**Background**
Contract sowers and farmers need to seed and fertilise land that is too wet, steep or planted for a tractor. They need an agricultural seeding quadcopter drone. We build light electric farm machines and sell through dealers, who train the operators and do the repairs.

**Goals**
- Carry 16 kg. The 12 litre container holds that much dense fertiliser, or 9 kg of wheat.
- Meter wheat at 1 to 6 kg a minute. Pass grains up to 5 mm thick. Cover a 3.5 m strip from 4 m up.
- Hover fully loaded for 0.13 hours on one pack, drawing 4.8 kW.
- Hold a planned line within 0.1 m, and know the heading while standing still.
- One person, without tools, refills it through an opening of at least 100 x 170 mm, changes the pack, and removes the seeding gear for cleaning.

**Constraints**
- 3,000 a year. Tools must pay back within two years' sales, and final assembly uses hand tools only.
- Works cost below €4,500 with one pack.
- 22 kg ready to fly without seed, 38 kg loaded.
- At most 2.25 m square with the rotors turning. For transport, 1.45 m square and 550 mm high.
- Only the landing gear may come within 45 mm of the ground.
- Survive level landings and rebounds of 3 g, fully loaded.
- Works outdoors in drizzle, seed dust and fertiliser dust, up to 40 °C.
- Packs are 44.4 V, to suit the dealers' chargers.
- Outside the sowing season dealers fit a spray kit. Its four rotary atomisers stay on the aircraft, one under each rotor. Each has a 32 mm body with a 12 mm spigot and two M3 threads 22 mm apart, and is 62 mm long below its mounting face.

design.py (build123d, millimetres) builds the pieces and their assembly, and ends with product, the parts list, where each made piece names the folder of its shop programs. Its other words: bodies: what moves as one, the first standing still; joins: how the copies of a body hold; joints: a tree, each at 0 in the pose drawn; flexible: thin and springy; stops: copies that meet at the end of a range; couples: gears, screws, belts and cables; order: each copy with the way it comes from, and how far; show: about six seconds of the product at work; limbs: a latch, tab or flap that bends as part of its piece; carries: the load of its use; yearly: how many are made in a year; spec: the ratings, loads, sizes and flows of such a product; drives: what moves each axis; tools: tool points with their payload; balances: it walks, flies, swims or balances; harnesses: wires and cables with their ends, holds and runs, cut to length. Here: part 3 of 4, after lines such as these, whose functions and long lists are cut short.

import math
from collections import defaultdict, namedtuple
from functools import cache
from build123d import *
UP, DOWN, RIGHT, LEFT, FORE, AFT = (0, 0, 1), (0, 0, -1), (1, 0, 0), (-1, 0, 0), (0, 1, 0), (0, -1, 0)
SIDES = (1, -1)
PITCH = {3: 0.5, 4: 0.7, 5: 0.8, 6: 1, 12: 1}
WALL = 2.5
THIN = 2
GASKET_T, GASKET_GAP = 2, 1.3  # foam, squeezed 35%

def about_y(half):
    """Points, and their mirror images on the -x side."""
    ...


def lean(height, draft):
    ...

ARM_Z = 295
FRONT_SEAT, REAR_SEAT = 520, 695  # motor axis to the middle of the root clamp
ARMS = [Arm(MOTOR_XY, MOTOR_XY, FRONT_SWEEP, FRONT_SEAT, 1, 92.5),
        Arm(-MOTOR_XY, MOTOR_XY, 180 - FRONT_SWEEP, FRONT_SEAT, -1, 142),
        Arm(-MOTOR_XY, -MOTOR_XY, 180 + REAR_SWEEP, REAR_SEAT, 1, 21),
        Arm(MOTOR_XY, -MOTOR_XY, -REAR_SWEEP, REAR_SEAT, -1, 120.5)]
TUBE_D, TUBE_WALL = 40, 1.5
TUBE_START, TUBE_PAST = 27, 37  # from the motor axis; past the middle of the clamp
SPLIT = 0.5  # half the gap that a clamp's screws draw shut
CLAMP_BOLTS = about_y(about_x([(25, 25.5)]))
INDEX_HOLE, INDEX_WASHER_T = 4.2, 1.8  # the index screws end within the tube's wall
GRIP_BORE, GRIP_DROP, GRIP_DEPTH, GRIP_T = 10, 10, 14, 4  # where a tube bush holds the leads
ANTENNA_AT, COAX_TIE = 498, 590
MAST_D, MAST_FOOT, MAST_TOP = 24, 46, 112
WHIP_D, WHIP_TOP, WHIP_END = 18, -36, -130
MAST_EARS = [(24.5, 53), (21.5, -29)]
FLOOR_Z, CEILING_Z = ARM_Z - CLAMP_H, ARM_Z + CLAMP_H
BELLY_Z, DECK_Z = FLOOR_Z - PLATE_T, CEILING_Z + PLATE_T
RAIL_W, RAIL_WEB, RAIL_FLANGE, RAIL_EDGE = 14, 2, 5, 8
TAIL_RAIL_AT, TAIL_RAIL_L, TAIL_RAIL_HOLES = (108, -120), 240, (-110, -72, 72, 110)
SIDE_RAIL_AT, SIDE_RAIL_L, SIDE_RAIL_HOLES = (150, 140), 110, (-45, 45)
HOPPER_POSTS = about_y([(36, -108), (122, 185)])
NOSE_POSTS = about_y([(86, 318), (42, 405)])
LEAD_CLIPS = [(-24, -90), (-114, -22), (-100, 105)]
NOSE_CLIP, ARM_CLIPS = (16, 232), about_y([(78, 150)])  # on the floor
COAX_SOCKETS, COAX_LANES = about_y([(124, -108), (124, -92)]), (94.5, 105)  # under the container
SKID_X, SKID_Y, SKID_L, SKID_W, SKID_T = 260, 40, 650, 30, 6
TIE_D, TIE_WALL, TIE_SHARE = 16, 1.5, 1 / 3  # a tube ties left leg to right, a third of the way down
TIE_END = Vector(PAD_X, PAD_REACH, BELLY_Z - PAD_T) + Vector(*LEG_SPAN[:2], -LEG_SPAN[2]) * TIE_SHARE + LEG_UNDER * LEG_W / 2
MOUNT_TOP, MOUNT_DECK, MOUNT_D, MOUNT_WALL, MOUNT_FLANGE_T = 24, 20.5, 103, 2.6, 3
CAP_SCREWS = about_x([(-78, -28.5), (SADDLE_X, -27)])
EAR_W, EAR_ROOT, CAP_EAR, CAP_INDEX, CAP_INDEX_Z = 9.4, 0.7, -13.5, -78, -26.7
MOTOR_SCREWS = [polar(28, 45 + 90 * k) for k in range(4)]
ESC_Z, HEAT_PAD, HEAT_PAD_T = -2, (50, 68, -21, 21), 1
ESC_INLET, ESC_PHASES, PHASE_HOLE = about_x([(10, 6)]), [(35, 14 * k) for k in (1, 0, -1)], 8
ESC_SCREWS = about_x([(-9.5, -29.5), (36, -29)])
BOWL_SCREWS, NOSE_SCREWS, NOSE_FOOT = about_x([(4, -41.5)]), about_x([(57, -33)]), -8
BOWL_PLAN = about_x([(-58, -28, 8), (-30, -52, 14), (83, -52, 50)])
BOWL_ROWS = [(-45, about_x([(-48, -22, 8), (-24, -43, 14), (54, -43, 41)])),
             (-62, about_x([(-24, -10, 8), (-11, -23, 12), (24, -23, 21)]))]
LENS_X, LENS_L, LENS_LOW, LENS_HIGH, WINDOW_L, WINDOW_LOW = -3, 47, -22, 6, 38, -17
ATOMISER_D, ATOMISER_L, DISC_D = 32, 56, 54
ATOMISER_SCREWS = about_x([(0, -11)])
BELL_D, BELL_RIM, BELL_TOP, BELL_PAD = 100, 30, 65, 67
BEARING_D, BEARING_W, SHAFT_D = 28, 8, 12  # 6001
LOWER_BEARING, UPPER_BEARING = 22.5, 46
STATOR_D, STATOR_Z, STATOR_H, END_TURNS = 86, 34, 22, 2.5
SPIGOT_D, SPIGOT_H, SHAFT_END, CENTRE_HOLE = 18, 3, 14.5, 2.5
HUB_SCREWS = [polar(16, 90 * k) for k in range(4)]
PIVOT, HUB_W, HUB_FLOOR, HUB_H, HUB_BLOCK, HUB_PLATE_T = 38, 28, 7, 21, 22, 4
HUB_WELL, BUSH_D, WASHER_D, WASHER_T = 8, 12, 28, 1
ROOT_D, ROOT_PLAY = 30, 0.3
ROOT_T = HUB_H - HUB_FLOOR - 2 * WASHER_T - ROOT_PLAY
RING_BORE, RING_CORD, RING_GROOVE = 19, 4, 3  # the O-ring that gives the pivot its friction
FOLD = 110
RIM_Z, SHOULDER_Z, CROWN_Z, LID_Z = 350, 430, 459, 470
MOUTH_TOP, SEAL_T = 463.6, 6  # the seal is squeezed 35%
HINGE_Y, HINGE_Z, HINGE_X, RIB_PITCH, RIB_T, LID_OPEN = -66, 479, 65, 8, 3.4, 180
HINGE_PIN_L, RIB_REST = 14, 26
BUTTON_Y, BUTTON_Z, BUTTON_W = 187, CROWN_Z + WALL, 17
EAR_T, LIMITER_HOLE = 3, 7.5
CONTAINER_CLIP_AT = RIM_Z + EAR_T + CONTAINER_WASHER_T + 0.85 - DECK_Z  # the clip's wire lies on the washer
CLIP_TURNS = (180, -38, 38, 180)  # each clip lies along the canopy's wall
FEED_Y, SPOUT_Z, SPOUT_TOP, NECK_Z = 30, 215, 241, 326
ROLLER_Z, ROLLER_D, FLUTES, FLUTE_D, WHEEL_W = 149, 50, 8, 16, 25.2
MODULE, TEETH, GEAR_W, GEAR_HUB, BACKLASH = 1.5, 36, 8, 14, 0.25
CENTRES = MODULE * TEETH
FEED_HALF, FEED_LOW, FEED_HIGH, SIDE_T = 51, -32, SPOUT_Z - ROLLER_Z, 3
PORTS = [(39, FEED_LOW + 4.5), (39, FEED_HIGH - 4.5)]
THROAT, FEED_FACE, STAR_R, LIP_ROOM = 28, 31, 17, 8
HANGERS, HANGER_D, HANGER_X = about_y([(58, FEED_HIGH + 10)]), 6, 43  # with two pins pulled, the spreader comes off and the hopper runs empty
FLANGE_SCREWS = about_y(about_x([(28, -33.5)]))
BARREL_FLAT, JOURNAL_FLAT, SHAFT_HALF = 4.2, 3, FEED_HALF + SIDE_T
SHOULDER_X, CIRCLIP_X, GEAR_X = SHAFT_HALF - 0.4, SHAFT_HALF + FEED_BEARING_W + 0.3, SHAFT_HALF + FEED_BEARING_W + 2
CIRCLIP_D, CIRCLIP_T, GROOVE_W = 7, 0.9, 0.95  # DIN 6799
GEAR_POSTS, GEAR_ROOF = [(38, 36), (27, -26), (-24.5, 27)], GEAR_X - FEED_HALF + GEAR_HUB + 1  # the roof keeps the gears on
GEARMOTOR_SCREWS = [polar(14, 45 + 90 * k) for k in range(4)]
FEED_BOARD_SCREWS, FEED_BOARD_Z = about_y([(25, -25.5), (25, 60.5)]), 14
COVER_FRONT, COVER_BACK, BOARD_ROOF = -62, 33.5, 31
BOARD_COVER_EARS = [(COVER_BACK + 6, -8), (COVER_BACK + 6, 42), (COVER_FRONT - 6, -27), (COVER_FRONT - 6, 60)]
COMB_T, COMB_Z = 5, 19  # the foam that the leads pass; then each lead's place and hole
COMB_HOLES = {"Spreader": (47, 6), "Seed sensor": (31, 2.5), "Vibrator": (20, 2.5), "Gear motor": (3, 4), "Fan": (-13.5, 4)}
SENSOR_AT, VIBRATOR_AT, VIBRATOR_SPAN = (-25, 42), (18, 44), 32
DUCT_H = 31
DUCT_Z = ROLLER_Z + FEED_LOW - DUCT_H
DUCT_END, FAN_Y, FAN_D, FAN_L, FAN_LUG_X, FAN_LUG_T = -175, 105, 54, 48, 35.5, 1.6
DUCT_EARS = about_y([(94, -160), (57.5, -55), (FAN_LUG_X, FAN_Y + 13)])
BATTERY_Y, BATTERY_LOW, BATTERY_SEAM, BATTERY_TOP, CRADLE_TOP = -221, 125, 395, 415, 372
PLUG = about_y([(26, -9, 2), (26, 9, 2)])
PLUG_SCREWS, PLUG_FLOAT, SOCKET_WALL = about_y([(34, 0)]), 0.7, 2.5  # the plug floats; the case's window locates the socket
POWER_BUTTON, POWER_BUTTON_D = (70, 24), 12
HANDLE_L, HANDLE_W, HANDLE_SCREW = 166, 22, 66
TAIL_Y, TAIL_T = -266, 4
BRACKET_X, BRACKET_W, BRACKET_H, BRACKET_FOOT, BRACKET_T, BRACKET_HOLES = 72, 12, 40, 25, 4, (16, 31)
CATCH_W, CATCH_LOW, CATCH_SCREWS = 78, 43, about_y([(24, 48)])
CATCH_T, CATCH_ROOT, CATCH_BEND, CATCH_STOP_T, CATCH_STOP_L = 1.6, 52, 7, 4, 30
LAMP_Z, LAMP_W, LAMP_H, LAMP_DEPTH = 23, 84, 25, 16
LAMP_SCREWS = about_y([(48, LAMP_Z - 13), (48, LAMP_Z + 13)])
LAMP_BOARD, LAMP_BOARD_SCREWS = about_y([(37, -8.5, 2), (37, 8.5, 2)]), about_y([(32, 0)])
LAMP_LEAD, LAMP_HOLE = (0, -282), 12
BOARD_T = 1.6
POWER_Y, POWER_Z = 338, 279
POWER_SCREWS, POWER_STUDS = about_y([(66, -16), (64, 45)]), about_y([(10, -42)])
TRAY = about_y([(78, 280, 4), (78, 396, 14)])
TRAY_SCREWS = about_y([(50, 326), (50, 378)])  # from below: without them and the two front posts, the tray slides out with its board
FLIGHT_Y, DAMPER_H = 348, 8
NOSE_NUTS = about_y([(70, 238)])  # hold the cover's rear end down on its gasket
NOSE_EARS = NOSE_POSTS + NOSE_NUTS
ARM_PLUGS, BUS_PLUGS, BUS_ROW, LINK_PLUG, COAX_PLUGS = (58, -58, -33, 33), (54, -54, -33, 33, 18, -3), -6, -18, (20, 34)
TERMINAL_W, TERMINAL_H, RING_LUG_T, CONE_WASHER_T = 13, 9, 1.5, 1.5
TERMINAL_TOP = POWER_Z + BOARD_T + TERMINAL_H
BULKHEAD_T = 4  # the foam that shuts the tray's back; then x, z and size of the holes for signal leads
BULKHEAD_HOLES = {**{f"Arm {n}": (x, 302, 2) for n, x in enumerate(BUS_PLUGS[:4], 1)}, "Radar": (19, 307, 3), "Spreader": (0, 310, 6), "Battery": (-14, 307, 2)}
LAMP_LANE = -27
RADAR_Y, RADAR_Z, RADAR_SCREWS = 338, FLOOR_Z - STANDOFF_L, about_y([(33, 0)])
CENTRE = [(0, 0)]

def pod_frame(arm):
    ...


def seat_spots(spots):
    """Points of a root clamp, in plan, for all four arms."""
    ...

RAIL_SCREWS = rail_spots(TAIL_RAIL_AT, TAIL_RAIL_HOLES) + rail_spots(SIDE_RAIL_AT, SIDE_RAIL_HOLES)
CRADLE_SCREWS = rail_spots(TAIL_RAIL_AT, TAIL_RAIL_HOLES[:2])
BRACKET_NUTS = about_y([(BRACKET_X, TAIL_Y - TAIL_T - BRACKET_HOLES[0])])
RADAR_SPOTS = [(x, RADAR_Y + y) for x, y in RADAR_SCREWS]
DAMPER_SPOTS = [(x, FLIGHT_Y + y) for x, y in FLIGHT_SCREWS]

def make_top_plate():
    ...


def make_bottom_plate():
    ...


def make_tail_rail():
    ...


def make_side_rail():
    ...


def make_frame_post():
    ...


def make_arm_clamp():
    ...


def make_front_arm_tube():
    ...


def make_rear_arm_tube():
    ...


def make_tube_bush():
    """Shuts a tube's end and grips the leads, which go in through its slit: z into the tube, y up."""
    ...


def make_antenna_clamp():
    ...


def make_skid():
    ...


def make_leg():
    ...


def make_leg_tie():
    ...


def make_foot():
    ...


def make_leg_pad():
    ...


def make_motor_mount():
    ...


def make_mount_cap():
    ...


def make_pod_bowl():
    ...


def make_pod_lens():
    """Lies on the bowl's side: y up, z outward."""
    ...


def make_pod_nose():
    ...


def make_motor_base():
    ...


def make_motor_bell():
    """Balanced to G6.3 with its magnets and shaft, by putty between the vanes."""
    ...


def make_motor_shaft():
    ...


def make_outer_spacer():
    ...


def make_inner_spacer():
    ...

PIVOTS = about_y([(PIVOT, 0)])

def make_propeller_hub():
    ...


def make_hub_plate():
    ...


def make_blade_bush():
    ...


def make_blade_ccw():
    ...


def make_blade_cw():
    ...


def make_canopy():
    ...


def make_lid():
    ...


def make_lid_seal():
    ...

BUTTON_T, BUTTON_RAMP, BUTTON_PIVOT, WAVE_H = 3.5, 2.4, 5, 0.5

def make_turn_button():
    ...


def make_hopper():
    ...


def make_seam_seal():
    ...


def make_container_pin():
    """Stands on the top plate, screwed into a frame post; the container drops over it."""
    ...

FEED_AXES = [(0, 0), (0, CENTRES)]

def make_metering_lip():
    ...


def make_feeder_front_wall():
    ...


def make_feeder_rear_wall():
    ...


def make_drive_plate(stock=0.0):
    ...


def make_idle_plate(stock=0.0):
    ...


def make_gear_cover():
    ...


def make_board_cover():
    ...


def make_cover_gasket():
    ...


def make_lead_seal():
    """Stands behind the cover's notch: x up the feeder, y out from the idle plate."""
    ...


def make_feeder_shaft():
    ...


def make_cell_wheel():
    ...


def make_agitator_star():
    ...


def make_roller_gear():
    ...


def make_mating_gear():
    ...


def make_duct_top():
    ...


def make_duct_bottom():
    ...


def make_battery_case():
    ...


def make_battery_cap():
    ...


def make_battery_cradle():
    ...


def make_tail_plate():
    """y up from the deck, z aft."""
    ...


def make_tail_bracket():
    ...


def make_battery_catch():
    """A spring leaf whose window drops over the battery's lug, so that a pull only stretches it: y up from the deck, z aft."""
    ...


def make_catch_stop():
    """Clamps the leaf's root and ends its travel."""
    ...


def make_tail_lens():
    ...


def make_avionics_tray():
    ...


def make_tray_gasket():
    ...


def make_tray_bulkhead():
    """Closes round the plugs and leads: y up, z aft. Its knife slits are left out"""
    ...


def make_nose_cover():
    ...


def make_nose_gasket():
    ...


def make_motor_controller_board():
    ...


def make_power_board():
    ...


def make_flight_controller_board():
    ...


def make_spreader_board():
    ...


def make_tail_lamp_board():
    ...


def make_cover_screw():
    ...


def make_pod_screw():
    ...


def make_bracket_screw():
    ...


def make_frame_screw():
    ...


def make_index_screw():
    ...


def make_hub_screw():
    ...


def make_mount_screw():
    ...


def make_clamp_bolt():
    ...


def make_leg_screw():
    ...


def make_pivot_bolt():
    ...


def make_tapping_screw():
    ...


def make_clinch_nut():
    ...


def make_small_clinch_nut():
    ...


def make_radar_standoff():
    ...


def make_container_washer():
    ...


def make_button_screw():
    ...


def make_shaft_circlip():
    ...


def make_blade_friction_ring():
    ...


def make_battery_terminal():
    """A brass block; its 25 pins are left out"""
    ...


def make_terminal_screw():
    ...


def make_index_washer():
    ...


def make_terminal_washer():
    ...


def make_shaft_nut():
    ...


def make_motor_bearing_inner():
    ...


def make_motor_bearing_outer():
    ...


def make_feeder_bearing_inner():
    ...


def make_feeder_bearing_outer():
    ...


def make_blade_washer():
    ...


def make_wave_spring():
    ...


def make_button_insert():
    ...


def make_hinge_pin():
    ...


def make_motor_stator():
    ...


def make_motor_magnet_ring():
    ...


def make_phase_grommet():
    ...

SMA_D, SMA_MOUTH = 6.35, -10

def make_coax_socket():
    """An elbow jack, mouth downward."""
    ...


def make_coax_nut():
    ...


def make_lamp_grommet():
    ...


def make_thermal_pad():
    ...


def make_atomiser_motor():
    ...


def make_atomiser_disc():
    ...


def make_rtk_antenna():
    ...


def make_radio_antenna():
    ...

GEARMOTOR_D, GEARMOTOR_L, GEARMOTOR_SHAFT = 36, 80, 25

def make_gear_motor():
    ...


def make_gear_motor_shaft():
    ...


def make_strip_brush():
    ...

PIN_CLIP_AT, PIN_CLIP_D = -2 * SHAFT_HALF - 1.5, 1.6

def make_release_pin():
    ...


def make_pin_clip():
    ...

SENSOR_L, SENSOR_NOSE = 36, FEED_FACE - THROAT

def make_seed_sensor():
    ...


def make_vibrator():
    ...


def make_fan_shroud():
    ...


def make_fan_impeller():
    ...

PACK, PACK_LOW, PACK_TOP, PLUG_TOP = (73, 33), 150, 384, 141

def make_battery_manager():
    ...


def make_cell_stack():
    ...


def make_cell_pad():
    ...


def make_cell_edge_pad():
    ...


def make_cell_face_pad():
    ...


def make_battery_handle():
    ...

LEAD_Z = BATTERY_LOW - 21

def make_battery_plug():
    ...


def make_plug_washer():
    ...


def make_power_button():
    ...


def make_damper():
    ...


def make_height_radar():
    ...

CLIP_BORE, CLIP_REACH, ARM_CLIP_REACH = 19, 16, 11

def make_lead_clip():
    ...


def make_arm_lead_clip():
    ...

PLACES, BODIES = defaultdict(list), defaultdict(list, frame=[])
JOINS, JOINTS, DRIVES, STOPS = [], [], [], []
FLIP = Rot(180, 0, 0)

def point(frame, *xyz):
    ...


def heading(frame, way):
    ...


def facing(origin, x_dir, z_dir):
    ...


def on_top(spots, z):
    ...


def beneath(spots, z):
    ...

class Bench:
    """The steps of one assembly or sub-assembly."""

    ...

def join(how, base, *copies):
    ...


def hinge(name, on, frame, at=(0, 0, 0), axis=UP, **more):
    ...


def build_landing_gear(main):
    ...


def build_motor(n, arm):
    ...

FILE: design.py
def build_arm(n, arm):
    pod, bench, controller = pod_frame(arm), Bench(f"arm {n}"), Bench(f"controller {n}")
    mount = bench.fit("Motor mount", pod)
    bench.take(build_motor(n, arm))
    bench.fit("Frame screw", pod, beneath(MOTOR_SCREWS, MOUNT_DECK), DOWN)
    join("glue", mount, bench.fit("Thermal pad", pod, way=DOWN))
    controller.fit("Motor controller board", pod, beneath(CENTRE, ESC_Z))  # its battery leads are soldered while both sides are free
    bench.take(controller, DOWN, 80)
    bench.fit("Pod screw", pod, beneath(ESC_SCREWS, ESC_Z - BOARD_T), DOWN)
    boom = Bench(f"boom {n}")
    tube = boom.fit("Rear arm tube" if arm.seat == REAR_SEAT else "Front arm tube", pod)
    join("press", tube, boom.fit("Tube bush", pod * facing((-TUBE_START, 0, 0), AFT, LEFT), way=DOWN),
         boom.fit("Tube bush", pod * facing((-arm.seat - TUBE_PAST, 0, 0), FORE, RIGHT), way=DOWN))
    if arm.seat == REAR_SEAT:
        mast = pod * Pos(-ANTENNA_AT, 0, 0)
        sides = [mast * facing((0, 0, 0), (s, 0, 0), (0, -s, 0)) for s in SIDES]
        first = boom.fit("Antenna clamp", sides[0])
        held = [tube, boom.fit("RTK antenna", mast, way=FORE), boom.fit("Radio antenna", mast, way=FORE)]
        second = boom.fit("Antenna clamp", sides[1])
        for copy in held:
            join("clamp", copy, first, second)
        for side in sides:
            boom.fit("Tapping screw", side, on_top(MAST_EARS, SPLIT + WALL))
    bench.take(boom, DOWN)
    join("clamp", tube, mount, bench.fit("Mount cap", pod, way=DOWN))
    bench.fit("Mount screw", pod, beneath(CAP_SCREWS, CAP_EAR), DOWN)
    bench.fit("Bracket screw", pod, beneath([(CAP_INDEX, 0)], CAP_INDEX_Z), DOWN)
    return bench, tube


def close_pod(main, n, arm):
    pod, bench, disc = pod_frame(arm), Bench(f"pod bowl {n}"), f"atomiser {n}"
    bowl, under = bench.fit("Pod bowl", pod), pod * Pos(0, 0, BOWL_ROWS[-1][0])
    for s in SIDES:
        join("glue", bowl, bench.fit("Pod lens", pod * facing((LENS_X, s * BOWL_PLAN[1][1], 0), (s, 0, 0), (0, -s, -lean(1, 1.5)))))
    unit = [bench.fit("Atomiser motor", under, way=DOWN), bench.fit("Atomiser disc", under, body=disc, along_with=True)]
    bench.fit("Pod screw", under, on_top(ATOMISER_SCREWS, THIN))
    hinge(disc, "frame", under, (0, 0, -ATOMISER_L))
    DRIVES.append({"joint": disc, "by": unit, "rated": 0.01, "peak": 0.02, "speed": 16000 * 6})  # idle while it seeds: pumps and hoses come with the spray tank
    main.fit("Pod nose", pod, travel=100)
    main.take(bench, DOWN, 80)
    main.fit("Pod screw", pod, beneath(BOWL_SCREWS, SPLIT - THIN), DOWN)
    main.fit("Tapping screw", pod, beneath(NOSE_SCREWS, NOSE_FOOT - THIN), DOWN)


def fit_propeller(main, n, arm):
    hub, rotor = Pos(arm.x, arm.y, ARM_Z + BELL_PAD) * Rot(0, 0, arm.parked), f"rotor {n}"
    bench = Bench(f"propeller {n}")
    bench.fit("Propeller hub", hub, body=rotor)
    bench.fit("Blade bush", hub, on_top(PIVOTS, HUB_FLOOR), body=rotor)
    bench.fit("Blade washer", hub, on_top(PIVOTS, HUB_FLOOR), body=rotor)
    for k, letter in enumerate("ab"):
        root, name = hub * Rot(0, 0, 180 * k) * Pos(PIVOT, 0, HUB_FLOOR + WASHER_T + ROOT_T / 2), f"blade {n}{letter}"
        bench.fit("Blade CCW" if arm.hand > 0 else "Blade CW", root, body=name)
        rubbing = [bench.fit("Blade friction ring", root * Pos(0, 0, (ROOT_T + ROOT_PLAY - RING_GROOVE) / 2), body=name),
                   bench.fit("Blade washer", root * Pos(0, 0, ROOT_T / 2 + ROOT_PLAY), body=rotor)]
        hinge(name, rotor, root, range=[-FOLD, FOLD], holds_by=rubbing)
    bench.fit("Hub plate", hub * Pos(0, 0, HUB_H), body=rotor)
    bench.fit("Pivot bolt", hub, on_top(PIVOTS, HUB_H + HUB_PLATE_T), body=rotor)
    main.take(bench)
    main.fit("Hub screw", hub, on_top(HUB_SCREWS, HUB_FLOOR), body=rotor)


FEEDER = Pos(0, FEED_Y, ROLLER_Z)
DRIVE_SIDE, IDLE_SIDE = FEEDER * facing((FEED_HALF, 0, 0), FORE, RIGHT), FEEDER * facing((-FEED_HALF, 0, 0), AFT, LEFT)
COMB = IDLE_SIDE * facing((COVER_FRONT + THIN - 0.8, 0, 0), FORE, RIGHT)
DUCT_AXIS = Pos(0, FEED_Y, DUCT_Z)
FAN = DUCT_AXIS * facing((0, FAN_Y + 3, 0), LEFT, FORE)
SENSOR = FEEDER * facing((SENSOR_AT[0], THROAT, SENSOR_AT[1]), RIGHT, FORE)
VIBRATOR = FEEDER * facing((VIBRATOR_AT[0], FEED_FACE, VIBRATOR_AT[1]), RIGHT, FORE)


def build_spreader():
    bench, half_tooth = Bench("spreader"), Rot(0, 0, 180 / TEETH)
    axes = {"roller": DRIVE_SIDE, "agitator": DRIVE_SIDE * Pos(0, CENTRES) * half_tooth, "feed motor": DRIVE_SIDE * Pos(CENTRES, 0) * half_tooth}
    drive_plate = bench.fit("Drive plate", DRIVE_SIDE)
    for piece, turn in (("Feeder front wall", 0), ("Feeder rear wall", 180)):
        wall = bench.fit(piece, FEEDER, [Rot(0, 0, turn)], LEFT)
        for insert in ("Metering lip", "Strip brush"):
            join("glue", wall, bench.fit(insert, FEEDER, [Rot(0, 0, turn)], LEFT, 120))
    bench.fit("Frame screw", DRIVE_SIDE, on_top(about_y(PORTS), SIDE_T))
    shafts = {}
    for body, piece in (("roller", "Cell wheel"), ("agitator", "Agitator star")):
        middle = axes[body] * Pos(0, 0, -FEED_HALF)
        shafts[body] = bench.fit("Feeder shaft", middle, way=DOWN, travel=150, body=body)
        for k in range(4):
            bench.fit(piece, middle * Pos(0, 0, (1.5 - k) * WHEEL_W), way=DOWN, travel=130, body=body)
    case = bench.fit("Gear motor", DRIVE_SIDE * Pos(CENTRES, 0), way=DOWN, travel=130)
    shafts["feed motor"] = bench.fit("Gear motor shaft", axes["feed motor"], body="feed motor", along_with=True)
    bench.fit("Pod screw", DRIVE_SIDE * Pos(CENTRES, 0), on_top(GEARMOTOR_SCREWS, SIDE_T))
    idle_plate = bench.fit("Idle plate", IDLE_SIDE)
    bench.fit("Frame screw", IDLE_SIDE, on_top(about_y(PORTS), SIDE_T))
    for side, plate in ((DRIVE_SIDE, drive_plate), (IDLE_SIDE, idle_plate)):
        for body, seat in zip(shafts, on_top(FEED_AXES, SIDE_T)):
            join("press", plate, bench.fit("Feeder bearing outer", side * seat))
            bench.fit("Feeder bearing inner", side * seat, body=body, along_with=True)
            groove = side * seat * Pos(0, 0, CIRCLIP_X - SHAFT_HALF + (GROOVE_W - CIRCLIP_T) / 2)
            join("snap", shafts[body], bench.fit("Shaft circlip", groove, way=LEFT, travel=12, body=body))
    for body, axis in axes.items():
        join("press", shafts[body], bench.fit("Roller gear" if body == "roller" else "Mating gear", axis * Pos(0, 0, GEAR_X - FEED_HALF), body=body))
        hinge(body, "frame", axis)
    bench.fit("Gear cover", DRIVE_SIDE)
    bench.fit("Tapping screw", DRIVE_SIDE, on_top(GEAR_POSTS, GEAR_ROOF + THIN))
    bench.fit("Seed sensor", SENSOR)
    bench.fit("Vibrator", VIBRATOR)
    bench.fit("Cover screw", VIBRATOR, on_top(about_y([(VIBRATOR_SPAN / 2, 0)]), 3))
    bench.fit("Spreader board", IDLE_SIDE * Pos(0, 0, FEED_BOARD_Z))
    bench.fit("Tapping screw", IDLE_SIDE, on_top(FEED_BOARD_SCREWS, FEED_BOARD_Z + BOARD_T))
    join("glue", idle_plate, bench.fit("Cover gasket", IDLE_SIDE * Pos(0, 0, SIDE_T)), bench.fit("Lead seal", spots=[COMB], way=LEFT))
    bench.fit("Duct top", DUCT_AXIS, way=DOWN)
    bench.fit("Frame screw", DUCT_AXIS, beneath(FLANGE_SCREWS, DUCT_H - THIN), DOWN)
    fan = [bench.fit("Fan shroud", spots=[FAN], way=DOWN), bench.fit("Fan impeller", FAN, body="fan", along_with=True)]
    bench.fit("Duct bottom", DUCT_AXIS * Rot(0, 180, 0))
    bench.fit("Tapping screw", DUCT_AXIS, beneath(DUCT_EARS, -EAR_T), DOWN)
    bench.fit("Board cover", IDLE_SIDE * Pos(0, 0, GASKET_GAP), travel=50)
    bench.fit("Tapping screw", IDLE_SIDE, on_top(BOARD_COVER_EARS, SIDE_T + GASKET_GAP + THIN), travel=40)
    hinge("fan", "frame", FAN, (0, 0, 20))
    DRIVES.append({"joint": "feed motor", "by": [case, shafts["feed motor"]], "rated": 1, "peak": 1.6, "speed": 120 * 6})  # at 1.7 A and at the 2.7 A limit
    DRIVES.append({"joint": "fan", "by": fan, "rated": 0.06, "peak": 0.1, "speed": 30000 * 6})
    return bench


BAY = Pos(0, BATTERY_Y, 0)
TAIL = facing((0, TAIL_Y - TAIL_T, DECK_Z), RIGHT, AFT)


def build_tail():
    bench = Bench("tail")
    bench.fit("Tail plate", TAIL * Pos(0, 0, -TAIL_T))
    bench.fit("Tail bracket", spots=[Pos(s * BRACKET_X, TAIL_Y - TAIL_T, DECK_Z) * Rot(0, 0, 180) for s in SIDES], way=AFT)
    bench.fit("Bracket screw", TAIL, on_top(about_y([(BRACKET_X, BRACKET_HOLES[1])]), BRACKET_T))
    bench.fit("Battery catch", TAIL)
    STOPS.append({"joint": "catch", "at": CATCH_BEND, "between": ["catch", bench.fit("Catch stop", TAIL)]})
    bench.fit("Frame screw", TAIL, on_top(CATCH_SCREWS, CATCH_T + CATCH_STOP_T))
    bench.fit("Tail lamp board", TAIL * Pos(0, LAMP_Z))
    bench.fit("Cover screw", TAIL * Pos(0, LAMP_Z), on_top(LAMP_BOARD_SCREWS, BOARD_T))
    return bench


def build_battery():
    bench, core, head = Bench("battery pack"), Bench("padded cells"), Bench("battery head")
    case = bench.fit("Battery case", BAY, body="battery")
    join("glue", case, core.fit("Battery manager", BAY, body="battery"))
    cells = core.fit("Cell stack", BAY, body="battery", along_with=True)
    join("glue", cells, core.fit("Cell pad", BAY, body="battery"))
    for side in (BAY, BAY * Rot(0, 0, 180)):
        join("glue", cells, core.fit("Cell edge pad", side, way=RIGHT, body="battery"), core.fit("Cell face pad", side, way=FORE, body="battery"))
    bench.take(core, UP, 300)
    cap = head.fit("Battery cap", BAY, body="battery")
    join("weld", case, cap)  # ultrasonic; its energy director is left out
    join("glue", cap, head.fit("Power button", BAY * Pos(*POWER_BUTTON, BATTERY_TOP), body="battery"))
    head.fit("Battery handle", BAY * Pos(0, 0, BATTERY_TOP), body="battery")
    head.fit("Frame screw", BAY, beneath(about_y([(HANDLE_SCREW, 0)]), BATTERY_TOP - 3), DOWN, body="battery")
    bench.take(head)
    JOINTS.append({"name": "battery", "type": "slide", "on": "frame", "moves": "battery", "at": [0, BATTERY_Y, DECK_Z], "axis": UP,
                   "range": [0, CRADLE_TOP - BATTERY_LOW], "comes_out": True, "after": {"catch": CATCH_BEND}, "holds_by": "hand"})  # the catch locks it
    STOPS.append({"joint": "battery", "at": 0, "between": [case, "Battery cradle-1"]})
    return bench


def build_canopy():
    bench, button = Bench("canopy"), Pos(0, BUTTON_Y, BUTTON_Z)
    canopy = bench.fit("Canopy")
    join("press", canopy, bench.fit("Button insert", button))  # knurled and heat-set
    join("glue", canopy, bench.fit("Seam seal", way=DOWN))
    top = Bench("lid with seal")
    lid = top.fit("Lid", body="lid")
    join("glue", lid, top.fit("Lid seal", Pos(0, 0, LID_Z - WALL - SEAL_T), way=DOWN, body="lid"))
    bench.take(top)
    for s in SIDES:
        join("press", canopy, bench.fit("Hinge pin", facing((s * (HINGE_X - HINGE_PIN_L / 2), HINGE_Y, HINGE_Z), FORE, (s, 0, 0)), travel=30))
    rubbing = [bench.fit("Turn button", button, body="button"), bench.fit("Wave spring", button * Pos(0, 0, BUTTON_T))]
    bench.fit("Button screw", button)
    hinge("button", "frame", button, holds_by=rubbing[::-1])
    hinge("lid", "frame", Pos(0, HINGE_Y, HINGE_Z), axis=RIGHT, range=[0, LID_OPEN], after={"button": 90}, holds_by="hand")
    STOPS.extend({"joint": "lid", "at": angle, "between": [lid, canopy]} for angle in (0, LID_OPEN))
    return bench

def build_aircraft():
    main = Bench()
    seats = [pod_frame(arm) * Pos(-arm.seat, 0) for arm in ARMS]
    plate = main.fit("Bottom plate", Pos(0, 0, BELLY_Z))
    join("press", plate, *main.fit("Clinch nut", spots=beneath(seat_spots(CLAMP_BOLTS), BELLY_Z), way=DOWN))
    join("press", plate, *main.fit("Small clinch nut", spots=on_top(LEAD_CLIPS, FLOOR_Z)), *main.fit("Radar standoff", spots=beneath(RADAR_SPOTS, FLOOR_Z)))
    join("press", plate, *main.fit("Small clinch nut", spots=beneath([NOSE_CLIP, *ARM_CLIPS], BELLY_Z), way=DOWN))
    for piece, (x, y) in (("Tail rail", TAIL_RAIL_AT), ("Side rail", SIDE_RAIL_AT)):
        main.fit(piece, spots=[Pos(s * x, y, ARM_Z) * Rot(0, 0, 90 * s) for s in SIDES])
    main.fit("Frame post", spots=on_top(HOPPER_POSTS + NOSE_POSTS, ARM_Z))
    main.fit("Bracket screw", spots=beneath(RAIL_SCREWS, BELLY_Z), way=DOWN)
    main.fit("Frame screw", spots=beneath(HOPPER_POSTS + NOSE_POSTS, BELLY_Z), way=DOWN)
    build_landing_gear(main)
    join("glue", main.fit("Avionics tray"), main.fit("Tray bulkhead", facing((0, TRAY[0][1] + 0.5, 0), RIGHT, AFT), travel=20))
    main.fit("Tapping screw", spots=beneath(TRAY_SCREWS, BELLY_Z), way=DOWN)
    power, shelf = Bench("power board with terminals"), Pos(0, POWER_Y, POWER_Z)
    join("solder", power.fit("Power board", shelf), *power.fit("Battery terminal", shelf, on_top(POWER_STUDS, BOARD_T)))
    main.take(power)
    main.fit("Tapping screw", shelf, on_top(POWER_SCREWS, BOARD_T))
    main.fit("Height radar", Pos(0, RADAR_Y, RADAR_Z), way=DOWN)
    main.fit("Pod screw", spots=beneath(RADAR_SPOTS, RADAR_Z - 3), way=DOWN)
    lower, tubes = main.fit("Arm clamp", spots=[seat * FLIP for seat in seats]), []
    main.fit("Index washer", spots=beneath(seat_spots(CENTRE), BELLY_Z), way=DOWN, travel=14)
    main.fit("Index screw", spots=beneath(seat_spots(CENTRE), BELLY_Z - INDEX_WASHER_T), way=DOWN, travel=14)
    for n, arm in enumerate(ARMS, 1):
        bench, tube = build_arm(n, arm)
        main.take(bench)
        tubes.append(tube)
    for tube, *halves in zip(tubes, lower, main.fit("Arm clamp", spots=seats)):
        join("clamp", tube, *halves)
    main.fit("Lead clip", spots=[Pos(*NOSE_CLIP, FLOOR_Z) * Rot(0, 180, 0)])
    main.fit("Arm lead clip", spots=[Pos(x, y, FLOOR_Z) * (Rot(0, 180, 0) if x > 0 else FLIP) for x, y in ARM_CLIPS])
    main.fit("Pod screw", spots=on_top([NOSE_CLIP, *ARM_CLIPS], FLOOR_Z + 3))
    deck = Bench("deck")
    plate = deck.fit("Top plate", Pos(0, 0, CEILING_Z))
    join("press", plate, *deck.fit("Clinch nut", spots=beneath(BRACKET_NUTS + NOSE_NUTS, CEILING_Z), way=DOWN))
    join("press", plate, *deck.fit("Small clinch nut", spots=beneath(DAMPER_SPOTS, CEILING_Z), way=DOWN))
    join("press", plate, deck.fit("Lamp grommet", Pos(*LAMP_LEAD, DECK_Z)))  # its lip snaps under the plate
    deck.fit("Coax socket", spots=on_top(COAX_SOCKETS, DECK_Z))
    deck.fit("Coax nut", spots=beneath(COAX_SOCKETS, CEILING_Z), way=DOWN)
    join("glue", plate, deck.fit("Tray gasket", Pos(0, 0, CEILING_Z - GASKET_T), way=DOWN))
    main.take(deck)
    main.fit("Index washer", spots=on_top(seat_spots(CENTRE), DECK_Z))
    main.fit("Index screw", spots=on_top(seat_spots(CENTRE), DECK_Z + INDEX_WASHER_T))
    main.fit("Clamp bolt", spots=on_top(seat_spots(CLAMP_BOLTS), DECK_Z))
    main.fit("Bracket screw", spots=on_top([p for p in RAIL_SCREWS if p not in CRADLE_SCREWS], DECK_Z))
    pin_seats = [Pos(x, y, DECK_Z) * Rot(0, 0, turn) for (x, y), turn in zip(HOPPER_POSTS, CLIP_TURNS)]
    pins = main.fit("Container pin", spots=pin_seats)
    main.fit("Battery cradle", BAY, travel=260)
    main.fit("Frame screw", spots=on_top(CRADLE_SCREWS, DECK_Z + EAR_T))
    main.fit("Battery plug", BAY, way=DOWN)
    main.fit("Plug washer", BAY, beneath(PLUG_SCREWS, BATTERY_LOW - 10), DOWN, 12)
    main.fit("Tapping screw", BAY, beneath(PLUG_SCREWS, BATTERY_LOW - 11), DOWN)
    main.fit("Lead clip", spots=[Pos(x, y, BELLY_Z) * Rot(0, 0, 180) for x, y in LEAD_CLIPS], way=DOWN)
    main.fit("Pod screw", spots=beneath(LEAD_CLIPS, BELLY_Z - 3), way=DOWN)
    main.fit("Terminal washer", Pos(0, POWER_Y), on_top(POWER_STUDS, TERMINAL_TOP + RING_LUG_T))
    main.fit("Terminal screw", Pos(0, POWER_Y), on_top(POWER_STUDS, TERMINAL_TOP + RING_LUG_T + CONE_WASHER_T))
    main.take(build_tail())
    main.fit("Frame screw", spots=on_top(BRACKET_NUTS, DECK_Z + BRACKET_T))
    main.fit("Damper", spots=on_top(DAMPER_SPOTS, DECK_Z))
    main.fit("Flight controller board", Pos(0, FLIGHT_Y, DECK_Z + DAMPER_H))
    main.fit("Cover screw", spots=on_top(DAMPER_SPOTS, DECK_Z + DAMPER_H + BOARD_T))
    main.fit("Hopper", travel=250)
    main.take(build_spreader(), DOWN, 60)
    for x, y in HANGERS:
        head = DRIVE_SIDE * Pos(x, y, SIDE_T)
        join("snap", main.fit("Release pin", head, travel=120), main.fit("Pin clip", head * Pos(0, 0, PIN_CLIP_AT) * Rot(0, 180 * (x < 0), 0), way=RIGHT, travel=15))
    main.fit("Tail lens", TAIL)
    main.fit("Cover screw", TAIL, on_top(LAMP_SCREWS, THIN))
    join("glue", plate, main.fit("Nose gasket", Pos(0, 0, DECK_Z)))
    main.fit("Nose cover", Pos(0, 0, DECK_Z + GASKET_GAP))
    main.fit("Frame screw", spots=on_top(NOSE_EARS, DECK_Z + GASKET_GAP + THIN))
    main.take(build_canopy())
    main.fit("Container washer", spots=on_top(HOPPER_POSTS, RIM_Z + EAR_T), travel=160)
    for pin, seat in zip(pins, pin_seats):
        join("snap", pin, main.fit("Pin clip", seat * Pos(0, 0, CONTAINER_CLIP_AT), way=RIGHT, travel=15))
    for n, arm in enumerate(ARMS, 1):
        close_pod(main, n, arm)
    for n, arm in enumerate(ARMS, 1):
        fit_propeller(main, n, arm)
    main.take(build_battery(), UP, 320)
    return main.steps


ORDER = build_aircraft()


# ---- Wiring
# Rails: VBAT 44.4 V from the pack, 108 A in hover, 280 A for seconds. Each behind its own fuse on the power board: +5V 1 A for the flight
# controller alone, +12V 3 A for the payload, and V_FAN 44.4 V 5 A. The pack's button switches VBAT; the stop that cuts the drives is on the remote.
# Each rotor: its motor controller, AWG10 and a CAN pair through the arm, AWG10 phases. Each atomiser: a fused outlet of that controller.
# Gear motor, vibrator and seed sensor (+12V) and fan (V_FAN): the spreader board. Radar: +12V through 1 A.
# The flight controller feeds the tail lamp through 0.25 A, and each RTK antenna through 33 ohms; it also carries the radios.
# Spreader, radar and pack report on a second CAN bus.
HARNESSES = []
POWER, FLIGHT, SPREADER = "Power board-1", "Flight controller board-1", "Spreader board-1"
COLOURS = {"GND": "black", "CANH": "yellow", "CANL": "green", "CAN2H": "yellow", "CAN2L": "green"}
BULKHEAD_Y = TRAY[0][1] + 0.5 - BULKHEAD_T / 2


def socket(board_copy, ref, **more):
    return {"board": board_copy, "ref": f"J{ref}", **more}


def lead(copy, frame, at, out, row, pitch):
    return {"on": copy, "by": "lead", "at": point(frame, *at), "out": heading(frame, out), "row": heading(frame, row), "pitch": pitch}


def pin_to_pin(nets, size, amps, ends="ab"):
    spare = iter(("red", "white", "blue", "orange", "violet"))
    return [[net, f"{ends[0]}.{k}", f"{ends[1]}.{k}", f"{size} {COLOURS.get(net.split('>')[0]) or next(spare)}", 0.05 if "CAN" in net else amps]
            for k, net in enumerate(nets.split(), 1)]


def harness(name, after, a, b, way, cover=None, holds=None, **conductors):
    run = {"via": ["a", *way, "b"], **({"cover": cover} if cover else {})}
    HARNESSES.append({"name": name, "after": after, "ends": {"a": a, "b": b}, "holds": holds or {}, "runs": [run], **conductors})


def bulkhead(name):
    x, z, _ = BULKHEAD_HOLES[name]
    return {"by": "Tray bulkhead-1", "at": [x, BULKHEAD_Y, z], "along": FORE}


def taped(x, y, z, along=FORE, on="Top plate-1"):
    return {"by": "tape", "on": on, "at": [x, y, z], "along": along}


def wire_arm(n, arm):
    """The arm is wired on the bench, and plugs into the power board."""
    pod, esc, s, root = pod_frame(arm), f"Motor controller board-{n}", math.copysign(1, arm.x), -arm.seat - TUBE_PAST
    grip, along = GRIP_DEPTH - GRIP_T / 2, heading(pod, RIGHT)
    holds = {"pod": {"by": f"Tube bush-{2 * n - 1}", "at": point(pod, -TUBE_START - grip, 0, -GRIP_DROP), "along": along},
             "root": {"by": f"Tube bush-{2 * n}", "at": point(pod, root + grip, 0, -GRIP_DROP), "along": along},
             "wall": {**bulkhead(f"Arm {n}"), "after": f"@arm {n}"}}
    trunk, power, bus = ["root", -root - TUBE_START - 2 * grip + 1, "pod"], [115, [s * 54, 228, 286], [s * 70, 214, 286]], [115, [s * 54, 240, 300], [s * 74, 220, 294]]
    if arm.seat == REAR_SEAT:
        x, y = ARM_CLIPS[0]
        holds["clip"] = {"by": f"Arm lead clip-{1 + (s < 0)}", "at": [s * (x - ARM_CLIP_REACH), y, FLOOR_Z + GRIP_BORE / 2 + 1.6], "along": FORE}
        trunk, power, bus = ["clip", 145, point(pod, root - 25, 0, -GRIP_DROP), *trunk], [130], [145]
    HARNESSES.append({
        "name": f"Arm {n}", "after": f"Mount cap-{n}",
        "ends": {"a": socket(POWER, 2 + n, after=f"@arm {n}", fitted_in_place=True), "b": socket(esc, 1, after=esc),
                 "c": socket(POWER, 6 + n, after=f"@arm {n}", fitted_in_place=True), "d": socket(esc, 2)},
        "holds": holds,
        "runs": [["a", *power, trunk[0]], {"via": ["c", 65, "wall", *bus, trunk[0]], "cover": "twisted"},
                 {"via": trunk, "cover": "braid"}, ["pod", 72, point(pod, -4, 0, -26), "b"], {"via": ["pod", 32, "d"], "cover": "twisted"}],
        "wires": [["VBAT", "a.2", "b.1", "AWG10 silicone red", 27], ["GND>BAT_N", "a.1", "b.2", "AWG10 silicone black", 27],
                  *pin_to_pin("CANH CANL", "AWG26 PTFE", 0.05, "cd")]})
    for k, (phase, colour, (x, y)) in enumerate(zip("ABC", ("red", "white", "blue"), ESC_PHASES)):
        harness(f"Phase {n}{phase}", f"@controller {n}", lead(f"Motor stator-{n}", pod, (x, -y, STATOR_Z - END_TURNS), DOWN, FORE, 1),
                socket(esc, 4 + k, out=UP), [35], wires=[[f"PHASE_{phase}", "a.1", "b.1", f"AWG10 silicone {colour}", 31]])
    harness(f"Atomiser {n}", f"Pod nose-{n}", lead(f"Atomiser motor-{n}", pod, (0, 0, BOWL_ROWS[-1][0] + 3), UP, FORE, 2), socket(esc, 3),
            [110, point(pod, 24, 10, -40), point(pod, 2, 24, -34)], wires=pin_to_pin("V_ATOM GND ATOM_PWM", "AWG26 silicone", 0.5))


def wire_antennas(n, arm):
    """Their leads run under the arm to sockets in the top plate, whose own leads are taped on before it is fitted."""
    pod, s, skin = pod_frame(arm), math.copysign(1, arm.x), TUBE_D / 2
    ends, runs, cables = {}, [], []
    for k, (kind, z, out) in enumerate((("RTK", MAST_FOOT, DOWN), ("Radio", WHIP_TOP, UP))):
        index, lane, over = k if s > 0 else 3 - k, s * COAX_PLUGS[k], -out[2] * (skin + 1.7)
        (x, y), jack = COAX_SOCKETS[index], f"Coax socket-{index + 1}"
        ends[kind] = lead(f"{kind} antenna-{n - 2}", pod, (-ANTENNA_AT, 0, z), out, FORE, 1)
        ends[f"{kind} plug"] = {"on": jack, "by": "SMA", "at": [x, y, DECK_Z + SMA_MOUTH], "out": DOWN, "row": FORE, "after": "@deck"}
        way = [point(pod, -ANTENNA_AT - d, 0, over) for d in (16, 31)]
        if over > 0:  # half a turn round the tube
            way += [point(pod * Rot(-s * turn, 0, 0), -ANTENNA_AT - 38 - turn / 4, 0, skin + 3) for turn in range(30, 180, 30)]
        runs += [[kind, (148, 105)[k], *way, "tie"], ["tie", (125, 120)[k], f"{kind} plug"]]
        cables.append({"kind": "coax", "d": 1.37, "from": kind, "to": f"{kind} plug"})
        holds = {name: taped(s * COAX_LANES[k], spot, DECK_Z + 1) for name, spot in (("rear", -60), ("middle", 40), ("front", 145))}
        holds["nose"] = taped(lane, 260, CEILING_Z - 1)
        plugs = {"a": lead(jack, Pos(x, y, DECK_Z), (-s * 4.5, 0, 3), (-s, 0, 0), FORE, 1), "b": socket(FLIGHT, 2 * n - 3 + k, exit=(-s, 0, 0), after=FLIGHT)}
        deck_runs = [["a", (62, 40)[k], "rear", 101, "middle", 106, "front"],
                     {"via": ["front", 148, [s * (42 + 8 * k), 190, CEILING_Z + 1], "nose"], "cover": "sleeve"},  # through the top plate's window
                     ["nose", 73, [lane, 294, CEILING_Z + 1], "b"]]
        HARNESSES.append({"name": f"{kind} coax {n}", "after": "Tray gasket-1", "ends": plugs, "holds": holds, "runs": deck_runs,
                          "cables": [{"kind": "coax", "d": 1.37, "from": "a", "to": "b"}]})
    HARNESSES.append({"name": f"Antennas {n}", "after": f"Radio antenna-{n - 2}", "ends": ends, "runs": runs, "cables": cables,
                      "holds": {"tie": {"tie": f"Rear arm tube-{n - 2}", "at": point(pod, -COAX_TIE, 0, -skin - 1.5), "along": heading(pod, RIGHT)}}})


def wire_frame():
    middle = CLIP_BORE / 2 + 1.6
    clips = {f"clip {k}": {"by": f"Lead clip-{k}", "at": [x - CLIP_REACH, y, BELLY_Z - middle], "along": FORE} for k, (x, y) in enumerate(LEAD_CLIPS, 2)}
    clips["clip 1"] = {"by": "Lead clip-1", "at": [NOSE_CLIP[0] - CLIP_REACH, NOSE_CLIP[1], FLOOR_Z + middle], "along": FORE}
    lugs = {pole: {"on": f"Battery terminal-{k}", "by": "ring M6", "mm2": 25, "at": [x, POWER_Y + y, TERMINAL_TOP], "out": AFT, "row": UP}  # DIN 46234 6-25
            for k, (pole, (x, y)) in enumerate(zip(("plus", "minus"), POWER_STUDS), 1)}
    plug = lead("Battery plug-1", BAY, (0, PLUG[1][1], LEAD_Z), FORE, LEFT, 12)
    plug["pins"] = {str(k): point(BAY, x, PLUG[1][1], LEAD_Z + z) for k, (x, z) in enumerate(((6, 0), (-6, 0), (1, 6), (-1, 6)), 1)}
    HARNESSES.append({
        "name": "Battery", "after": "Lead clip-4",
        "ends": {"a": plug, **lugs, "data": socket(POWER, 12, fitted_in_place=True)},
        "holds": {**clips, "wall": bulkhead("Battery"),
                  "tie": {"tie": "Leg tie-2", "at": [5, round(SKID_Y - TIE_END.Y + TIE_D / 2 + 10), round(TIE_END.Z)], "along": LEFT}},
        "runs": [{"via": ["a", 150, [36, -160, 125], "tie", 148, [-40, -134, 212], "clip 2", 132, "clip 3", 130, "clip 4", 210, [-80, 146, 248], [-20, 162, 254], "clip 1"], "cover": "braid"},
                 ["clip 1", 59, "plus"], ["clip 1", 59, "minus"], {"via": ["clip 1", 60, "wall", 70, "data"], "cover": "twisted"}],
        "wires": [["VBAT", "a.1", "plus.1", "25 mm2 silicone red", 108], ["GND", "a.2", "minus.1", "25 mm2 silicone black", 108],
                  ["CAN2H", "a.3", "data.1", "AWG26 PTFE yellow", 0.05], ["CAN2L", "a.4", "data.2", "AWG26 PTFE green", 0.05]]})
    harness("Power button", "@padded cells", {**lead("Power button-1", BAY, (*POWER_BUTTON, BATTERY_TOP - 13), DOWN, FORE, 2), "by": "solder"},
            lead("Battery manager-1", BAY, (PACK[0], POWER_BUTTON[1], PACK_LOW - 5), RIGHT, FORE, 1.3),
            [305, *[point(BAY, PACK[0] + 5, s * POWER_BUTTON[1], z) for s, z in ((1, PACK_TOP), (1, 265), (-1, 215), (1, PACK_LOW + 15))]], "twisted",
            wires=pin_to_pin("BUTTON GND LIGHT", "AWG28 silicone", 0.02))
    harness("Radar", "Height radar-1", lead("Height radar-1", Pos(0, RADAR_Y, RADAR_Z), (18, -35, -9), AFT, RIGHT, 1.3), socket(POWER, 11, fitted_in_place=True),
            [66, "belly", 130, [24, 210, 268], [20, 245, 304], "wall", 65], "sleeve",
            {"belly": taped(20, 242, BELLY_Z - 1.6, on="Bottom plate-1"), "wall": bulkhead("Radar")}, wires=pin_to_pin("V_RADAR GND CAN2H CAN2L", "AWG26 PTFE", 0.2))
    harness("Flight controller", FLIGHT, socket(POWER, 13, after="@arm 4"), socket(FLIGHT, 1), [85, [-8, 296, 318]], "twisted",
            wires=pin_to_pin("+5V GND CANH CANL V_SENSE CAN2H CAN2L", "AWG26 PTFE", 0.6))
    tapes = {f"tape {k}": taped(x, y, CEILING_Z - 1.2, FORE if k else LEFT)
             for k, (x, y) in enumerate(((-72, -280), (-86, -165), (-104, 20), (-104, 155), (LAMP_LANE, 268)))}
    tapes["rail"] = {"by": "tape", "on": "Tail rail-2", "at": [RAIL_WEB + 1.2 - TAIL_RAIL_AT[0], -75, 306], "along": FORE, "after": "@deck"}
    harness("Tail lamp", "Tray gasket-1", socket("Tail lamp board-1", 1, after="@tail"), socket(FLIGHT, 2, after=FLIGHT),
            [92, "tape 0", 140, [-98, -250, 312], [-98, -190, 312], "tape 1", 100, "rail", 104, "tape 2", 137, "tape 3", 146, [-60, 215, 314], "tape 4", 55, [-16, 294, 324]],
            "twisted", tapes, wires=pin_to_pin("+5V>V_LAMP LAMP_K", "AWG26 PTFE", 0.1))
    for name, after, end, way, holds, half in (
            ("Spreader feed", "@arm 4", socket(POWER, 14, fitted_in_place=True), [51, "wall", 72, "floor", 130, [-36, 206, 245]],
             {"wall": bulkhead("Spreader"), "floor": taped(-22, 227, FLOOR_Z + 3.2, on="Bottom plate-1")}, {"out": FORE, "mates": "Spreader tail.b"}),
            ("Spreader tail", "Lead seal-1", socket(SPREADER, 1, fitted_in_place=True), [20, "wall", 39], {"wall": comb("Spreader")},
             {"out": AFT, "mates": "Spreader feed.b", "after": "@spreader"})):
        harness(name, after, end, {"by": "Deutsch 6", "at": [-70, 150, 196], "row": RIGHT, **half}, way, "twisted", holds,
                wires=pin_to_pin(f"V_FAN {'+12V_FEED>+12V' if name == 'Spreader feed' else '+12V'} CAN2H GND GND CAN2L", "AWG20 silicone", 4.9))


def comb(name):
    return {"by": "Lead seal-1", "at": point(COMB, COMB_HOLES[name][0], COMB_Z, COMB_T / 2), "along": FORE}


def wire_spreader():
    for name, ref, end, way, nets, size, amps in (
            ("Gear motor", 3, lead("Gear motor-1", DRIVE_SIDE, (CENTRES, 0, -GEARMOTOR_L), DOWN, FORE, 1.8), [90, [-44, 104, 150], [-58, 118, 151], "wall", 26],
             "MOTOR_A MOTOR_B +3V3 GND HALL_A HALL_B", "AWG24", 1.7),
            ("Vibrator", 4, lead("Vibrator-1", VIBRATOR, (-11, 0, 9), LEFT, FORE, 1.5), [130, [-25, 84, 176], [-54, 116, 170], "wall", 26], "+12V SHAKE_N", "AWG26", 0.2),
            ("Seed sensor", 5, lead("Seed sensor-1", SENSOR, (0, 0, SENSOR_L), UP, FORE, 1.5), [85, [-50, 118, 186], "wall", 26], "+12V GND EMPTY", "AWG26", 0.02),
            ("Fan", 2, lead("Fan shroud-1", FAN, (FAN_D / 2, 0, 26), RIGHT, FORE, 2.2), [120, [-64, 140, 115], "wall", 20], "V_FAN FAN_PWM GND", "AWG20", 4.9)):
        harness(name, "Duct bottom-1", end, socket(SPREADER, ref, fitted_in_place=True), way, "twisted", {"wall": comb(name)},
                wires=pin_to_pin(nets, f"{size} silicone", amps))


for number, each_arm in enumerate(ARMS, 1):
    wire_arm(number, each_arm)
    if each_arm.seat == REAR_SEAT:
        wire_antennas(number, each_arm)
wire_frame()
wire_spreader()


def made(name, material, finish, **more):
    return {name: {"folder": name.lower().replace(" ", "_"), "material": material, "finish": finish, **more}}


def tapped(spots, d, z0, z1):
    return [{"male": False, "d": d, "pitch": PITCH[d], "from": [x, y, z0], "to": [x, y, z1]} for x, y in spots]


def folded(angle):
    return {f"blade {n}{letter}": s * angle for n in range(1, len(ARMS) + 1) for letter, s in zip("ab", SIDES)}


RED, ANODISED, BLACK, WHITE = "#a51f2d", "#17181c anodised", "#1a1b1e plastic", "#eceef2 plastic"
MOTOR_KIT = "frameless brushless outrunner motor kit 8622, 85 rpm/V, 44.4 V, 3 kW peak, sensorless"
GEAR_MOTOR = "planetary gear motor 36 mm, 12 V 25 W, 51:1, 120 rpm, with Hall encoder and suppression capacitors"
FAN_UNIT = "ducted fan 50 mm, brushless motor 48 V 220 W, 30000 rpm, with built-in controller and inlet guard"
ATOMISER = "rotary atomiser, brushless motor 48 V 20 W, with built-in controller and potted lead"
CELLS = "lithium polymer battery pack 12S 44.4 V 18 Ah 800 Wh with protection board, main and precharge switch, fuse, thermistor, CAN and keyed blade socket"
STEEL = {"material": "stainless steel A2", "finish": "blackened steel"}


def copies(name, piece):
    return [place * piece for place in PLACES[name]]


if __name__ == "__main__":
    assembly = Compound(children=[
        *copies("Top plate", make_top_plate()),  # Top plate
        *copies("Bottom plate", make_bottom_plate()),  # Bottom plate
        *copies("Tail rail", make_tail_rail()),  # Tail rail
        *copies("Side rail", make_side_rail()),  # Side rail
        *copies("Frame post", make_frame_post()),  # Frame post
        *copies("Arm clamp", make_arm_clamp()),  # Arm clamp
        *copies("Front arm tube", make_front_arm_tube()),  # Front arm tube
        *copies("Rear arm tube", make_rear_arm_tube()),  # Rear arm tube
        *copies("Antenna clamp", make_antenna_clamp()),  # Antenna clamp
        *copies("Skid", make_skid()),  # Skid
        *copies("Leg", make_leg()),  # Leg
        *copies("Foot", make_foot()),  # Foot
        *copies("Leg pad", make_leg_pad()),  # Leg pad
        *copies("Motor mount", make_motor_mount()),  # Motor mount
        *copies("Mount cap", make_mount_cap()),  # Mount cap
        *copies("Pod bowl", make_pod_bowl()),  # Pod bowl
        *copies("Pod lens", make_pod_lens()),  # Pod lens
        *copies("Pod nose", make_pod_nose()),  # Pod nose
        *copies("Motor base", make_motor_base()),  # Motor base
        *copies("Motor bell", make_motor_bell()),  # Motor bell
        *copies("Motor shaft", make_motor_shaft()),  # Motor shaft
        *copies("Outer spacer", make_outer_spacer()),  # Outer spacer
        *copies("Inner spacer", make_inner_spacer()),  # Inner spacer
        *copies("Propeller hub", make_propeller_hub()),  # Propeller hub
        *copies("Hub plate", make_hub_plate()),  # Hub plate
        *copies("Blade bush", make_blade_bush()),  # Blade bush
        *copies("Blade CCW", make_blade_ccw()),  # Blade CCW
        *copies("Blade CW", make_blade_cw()),  # Blade CW
        *copies("Canopy", make_canopy()),  # Canopy
        *copies("Lid", make_lid()),  # Lid
        *copies("Lid seal", make_lid_seal()),  # Lid seal
        *copies("Turn button", make_turn_button()),  # Turn button
        *copies("Hopper", make_hopper()),  # Hopper
        *copies("Feeder front wall", make_feeder_front_wall()),  # Feeder front wall
        *copies("Feeder rear wall", make_feeder_rear_wall()),  # Feeder rear wall
        *copies("Drive plate", make_drive_plate()),  # Drive plate
        *copies("Idle plate", make_idle_plate()),  # Idle plate
        *copies("Gear cover", make_gear_cover()),  # Gear cover
        *copies("Board cover", make_board_cover()),  # Board cover
        *copies("Feeder shaft", make_feeder_shaft()),  # Feeder shaft
        *copies("Cell wheel", make_cell_wheel()),  # Cell wheel
        *copies("Agitator star", make_agitator_star()),  # Agitator star
        *copies("Roller gear", make_roller_gear()),  # Roller gear
        *copies("Mating gear", make_mating_gear()),  # Mating gear
        *copies("Duct top", make_duct_top()),  # Duct top
        *copies("Duct bottom", make_duct_bottom()),  # Duct bottom
        *copies("Battery case", make_battery_case()),  # Battery case
        *copies("Battery cap", make_battery_cap()),  # Battery cap
        *copies("Battery cradle", make_battery_cradle()),  # Battery cradle
        *copies("Battery catch", make_battery_catch()),  # Battery catch
        *copies("Catch stop", make_catch_stop()),  # Catch stop
        *copies("Tail plate", make_tail_plate()),  # Tail plate
        *copies("Tail bracket", make_tail_bracket()),  # Tail bracket
        *copies("Tail lens", make_tail_lens()),  # Tail lens
        *copies("Avionics tray", make_avionics_tray()),  # Avionics tray
        *copies("Nose cover", make_nose_cover()),  # Nose cover
        *copies("Motor controller board", make_motor_controller_board()),  # Motor controller board
        *copies("Power board", make_power_board()),  # Power board
        *copies("Flight controller board", make_flight_controller_board()),  # Flight controller board
        *copies("Spreader board", make_spreader_board()),  # Spreader board
        *copies("Tail lamp board", make_tail_lamp_board()),  # Tail lamp board
        *copies("Leg tie", make_leg_tie()),  # Leg tie
        *copies("Metering lip", make_metering_lip()),  # Metering lip
        *copies("Cover gasket", make_cover_gasket()),  # Cover gasket
        *copies("Lead seal", make_lead_seal()),  # Lead seal
        *copies("Tray gasket", make_tray_gasket()),  # Tray gasket
        *copies("Tray bulkhead", make_tray_bulkhead()),  # Tray bulkhead
        *copies("Nose gasket", make_nose_gasket()),  # Nose gasket
        *copies("Cover screw", make_cover_screw()),  # Cover screw
        *copies("Pod screw", make_pod_screw()),  # Pod screw
        *copies("Bracket screw", make_bracket_screw()),  # Bracket screw
        *copies("Frame screw", make_frame_screw()),  # Frame screw
        *copies("Index screw", make_index_screw()),  # Index screw
        *copies("Hub screw", make_hub_screw()),  # Hub screw
        *copies("Mount screw", make_mount_screw()),  # Mount screw
        *copies("Container pin", make_container_pin()),  # Container pin
        *copies("Clamp bolt", make_clamp_bolt()),  # Clamp bolt
        *copies("Leg screw", make_leg_screw()),  # Leg screw
        *copies("Pivot bolt", make_pivot_bolt()),  # Pivot bolt
        *copies("Tapping screw", make_tapping_screw()),  # Tapping screw
        *copies("Button screw", make_button_screw()),  # Button screw
        *copies("Container washer", make_container_washer()),  # Container washer
        *copies("Clinch nut", make_clinch_nut()),  # Clinch nut
        *copies("Small clinch nut", make_small_clinch_nut()),  # Small clinch nut
        *copies("Radar standoff", make_radar_standoff()),  # Radar standoff
        *copies("Battery terminal", make_battery_terminal()),  # Battery terminal
        *copies("Terminal screw", make_terminal_screw()),  # Terminal screw
        *copies("Index washer", make_index_washer()),  # Index washer
        *copies("Plug washer", make_plug_washer()),  # Plug washer
        *copies("Release pin", make_release_pin()),  # Release pin
        *copies("Pin clip", make_pin_clip()),  # Pin clip
        *copies("Shaft circlip", make_shaft_circlip()),  # Shaft circlip
        *copies("Blade friction ring", make_blade_friction_ring()),  # Blade friction ring
        *copies("Terminal washer", make_terminal_washer()),  # Terminal washer
        *copies("Shaft nut", make_shaft_nut()),  # Shaft nut
        *copies("Button insert", make_button_insert()),  # Button insert
        *copies("Hinge pin", make_hinge_pin()),  # Hinge pin
        *copies("Motor bearing inner", make_motor_bearing_inner()),  # Motor bearing inner
        *copies("Motor bearing outer", make_motor_bearing_outer()),  # Motor bearing outer
        *copies("Feeder bearing inner", make_feeder_bearing_inner()),  # Feeder bearing inner
        *copies("Feeder bearing outer", make_feeder_bearing_outer()),  # Feeder bearing outer
        *copies("Blade washer", make_blade_washer()),  # Blade washer
        *copies("Motor stator", make_motor_stator()),  # Motor stator
        *copies("Motor magnet ring", make_motor_magnet_ring()),  # Motor magnet ring
        *copies("Tube bush", make_tube_bush()),  # Tube bush
        *copies("Phase grommet", make_phase_grommet()),  # Phase grommet
        *copies("Coax socket", make_coax_socket()),  # Coax socket
        *copies("Coax nut", make_coax_nut()),  # Coax nut
        *copies("Seam seal", make_seam_seal()),  # Seam seal
        *copies("Lamp grommet", make_lamp_grommet()),  # Lamp grommet
        *copies("Wave spring", make_wave_spring()),  # Wave spring
        *copies("Thermal pad", make_thermal_pad()),  # Thermal pad
        *copies("Atomiser motor", make_atomiser_motor()),  # Atomiser motor
        *copies("Atomiser disc", make_atomiser_disc()),  # Atomiser disc
        *copies("RTK antenna", make_rtk_antenna()),  # RTK antenna
        *copies("Radio antenna", make_radio_antenna()),  # Radio antenna
        *copies("Gear motor", make_gear_motor()),  # Gear motor
        *copies("Gear motor shaft", make_gear_motor_shaft()),  # Gear motor shaft
        *copies("Strip brush", make_strip_brush()),  # Strip brush
        *copies("Seed sensor", make_seed_sensor()),  # Seed sensor
        *copies("Vibrator", make_vibrator()),  # Vibrator
        *copies("Fan shroud", make_fan_shroud()),  # Fan shroud
        *copies("Fan impeller", make_fan_impeller()),  # Fan impeller
        *copies("Battery manager", make_battery_manager()),  # Battery manager
        *copies("Cell stack", make_cell_stack()),  # Cell stack
        *copies("Cell pad", make_cell_pad()),  # Cell pad
        *copies("Cell edge pad", make_cell_edge_pad()),  # Cell edge pad
        *copies("Cell face pad", make_cell_face_pad()),  # Cell face pad
        *copies("Power button", make_power_button()),  # Power button
        *copies("Battery handle", make_battery_handle()),  # Battery handle
        *copies("Battery plug", make_battery_plug()),  # Battery plug
        *copies("Damper", make_damper()),  # Damper
        *copies("Height radar", make_height_radar()),  # Height radar
        *copies("Lead clip", make_lead_clip()),  # Lead clip
        *copies("Arm lead clip", make_arm_lead_clip()),  # Arm lead clip
    ])

product = {
    "name": "Agricultural seeding quadcopter drone",
    "yearly": 3000,
    "pieces": {
        **made("Top plate", "aluminium 7075-T6", ANODISED),
        **made("Bottom plate", "aluminium 7075-T6", ANODISED),
        **made("Tail rail", "aluminium 6063-T6", ANODISED),
        **made("Side rail", "aluminium 6063-T6", ANODISED),
        **made("Frame post", "aluminium 6061-T6", ANODISED),
        **made("Arm clamp", "aluminium 6061-T6", ANODISED),
        **made("Front arm tube", "aluminium 6061-T6", ANODISED),
        **made("Rear arm tube", "aluminium 6061-T6", ANODISED),
        **made("Antenna clamp", "PA6", BLACK),
        **made("Skid", "aluminium 6061-T6", "aluminium"),
        **made("Leg", "aluminium 6061-T6", ANODISED),
        **made("Foot", "aluminium 6061-T6", "aluminium"),  # kept out of the dye when its leg is anodised
        **made("Leg pad", "aluminium 6061-T6", ANODISED),
        **made("Motor mount", "aluminium A380", RED + " paint"),
        **made("Mount cap", "aluminium A380", RED + " paint"),
        **made("Pod bowl", "PC", RED + " plastic"),
        **made("Pod lens", "PC", "#c5ccd4 plastic"),
        **made("Pod nose", "PC", "#20242e plastic"),
        **made("Motor base", "aluminium A380", RED + " paint"),
        **made("Motor bell", "aluminium A380", RED + " paint"),
        **made("Motor shaft", "alloy steel 42CrMo4", "zinc steel",
               threads=[{"male": True, "d": SHAFT_D, "pitch": 1, "from": [0, 0, SHAFT_END], "to": [0, 0, LOWER_BEARING - 0.5]}]),
        **made("Outer spacer", "aluminium 6061-T6", "aluminium"),
        **made("Inner spacer", "aluminium 6061-T6", "aluminium"),
        **made("Propeller hub", "aluminium 7075-T6", ANODISED),
        **made("Hub plate", "aluminium 7075-T6", ANODISED),
        **made("Blade bush", "stainless steel 303", "stainless steel"),
        **made("Blade CCW", "PA6-CF30", BLACK),
        **made("Blade CW", "PA6-CF30", BLACK),
        **made("Canopy", "ASA", WHITE),
        **made("Lid", "ASA", WHITE),
        **made("Lid seal", "foam", "black rubber"),  # soft semi-closed EPDM foam of 4 kPa
        **made("Turn button", "PA6", WHITE),
        **made("Hopper", "HDPE", BLACK),
        **made("Container pin", "stainless steel 303", "stainless steel",  # set with thread lock
               threads=[{"male": True, "d": 4, "pitch": PITCH[4], "from": [0, 0, 0], "to": [0, 0, -10]}]),
        **made("Feeder front wall", "aluminium 6063-T6", ANODISED),
        **made("Feeder rear wall", "aluminium 6063-T6", ANODISED),
        **made("Drive plate", "PA6-GF30", BLACK),
        **made("Idle plate", "PA6-GF30", BLACK),
        **made("Gear cover", "ASA", BLACK),
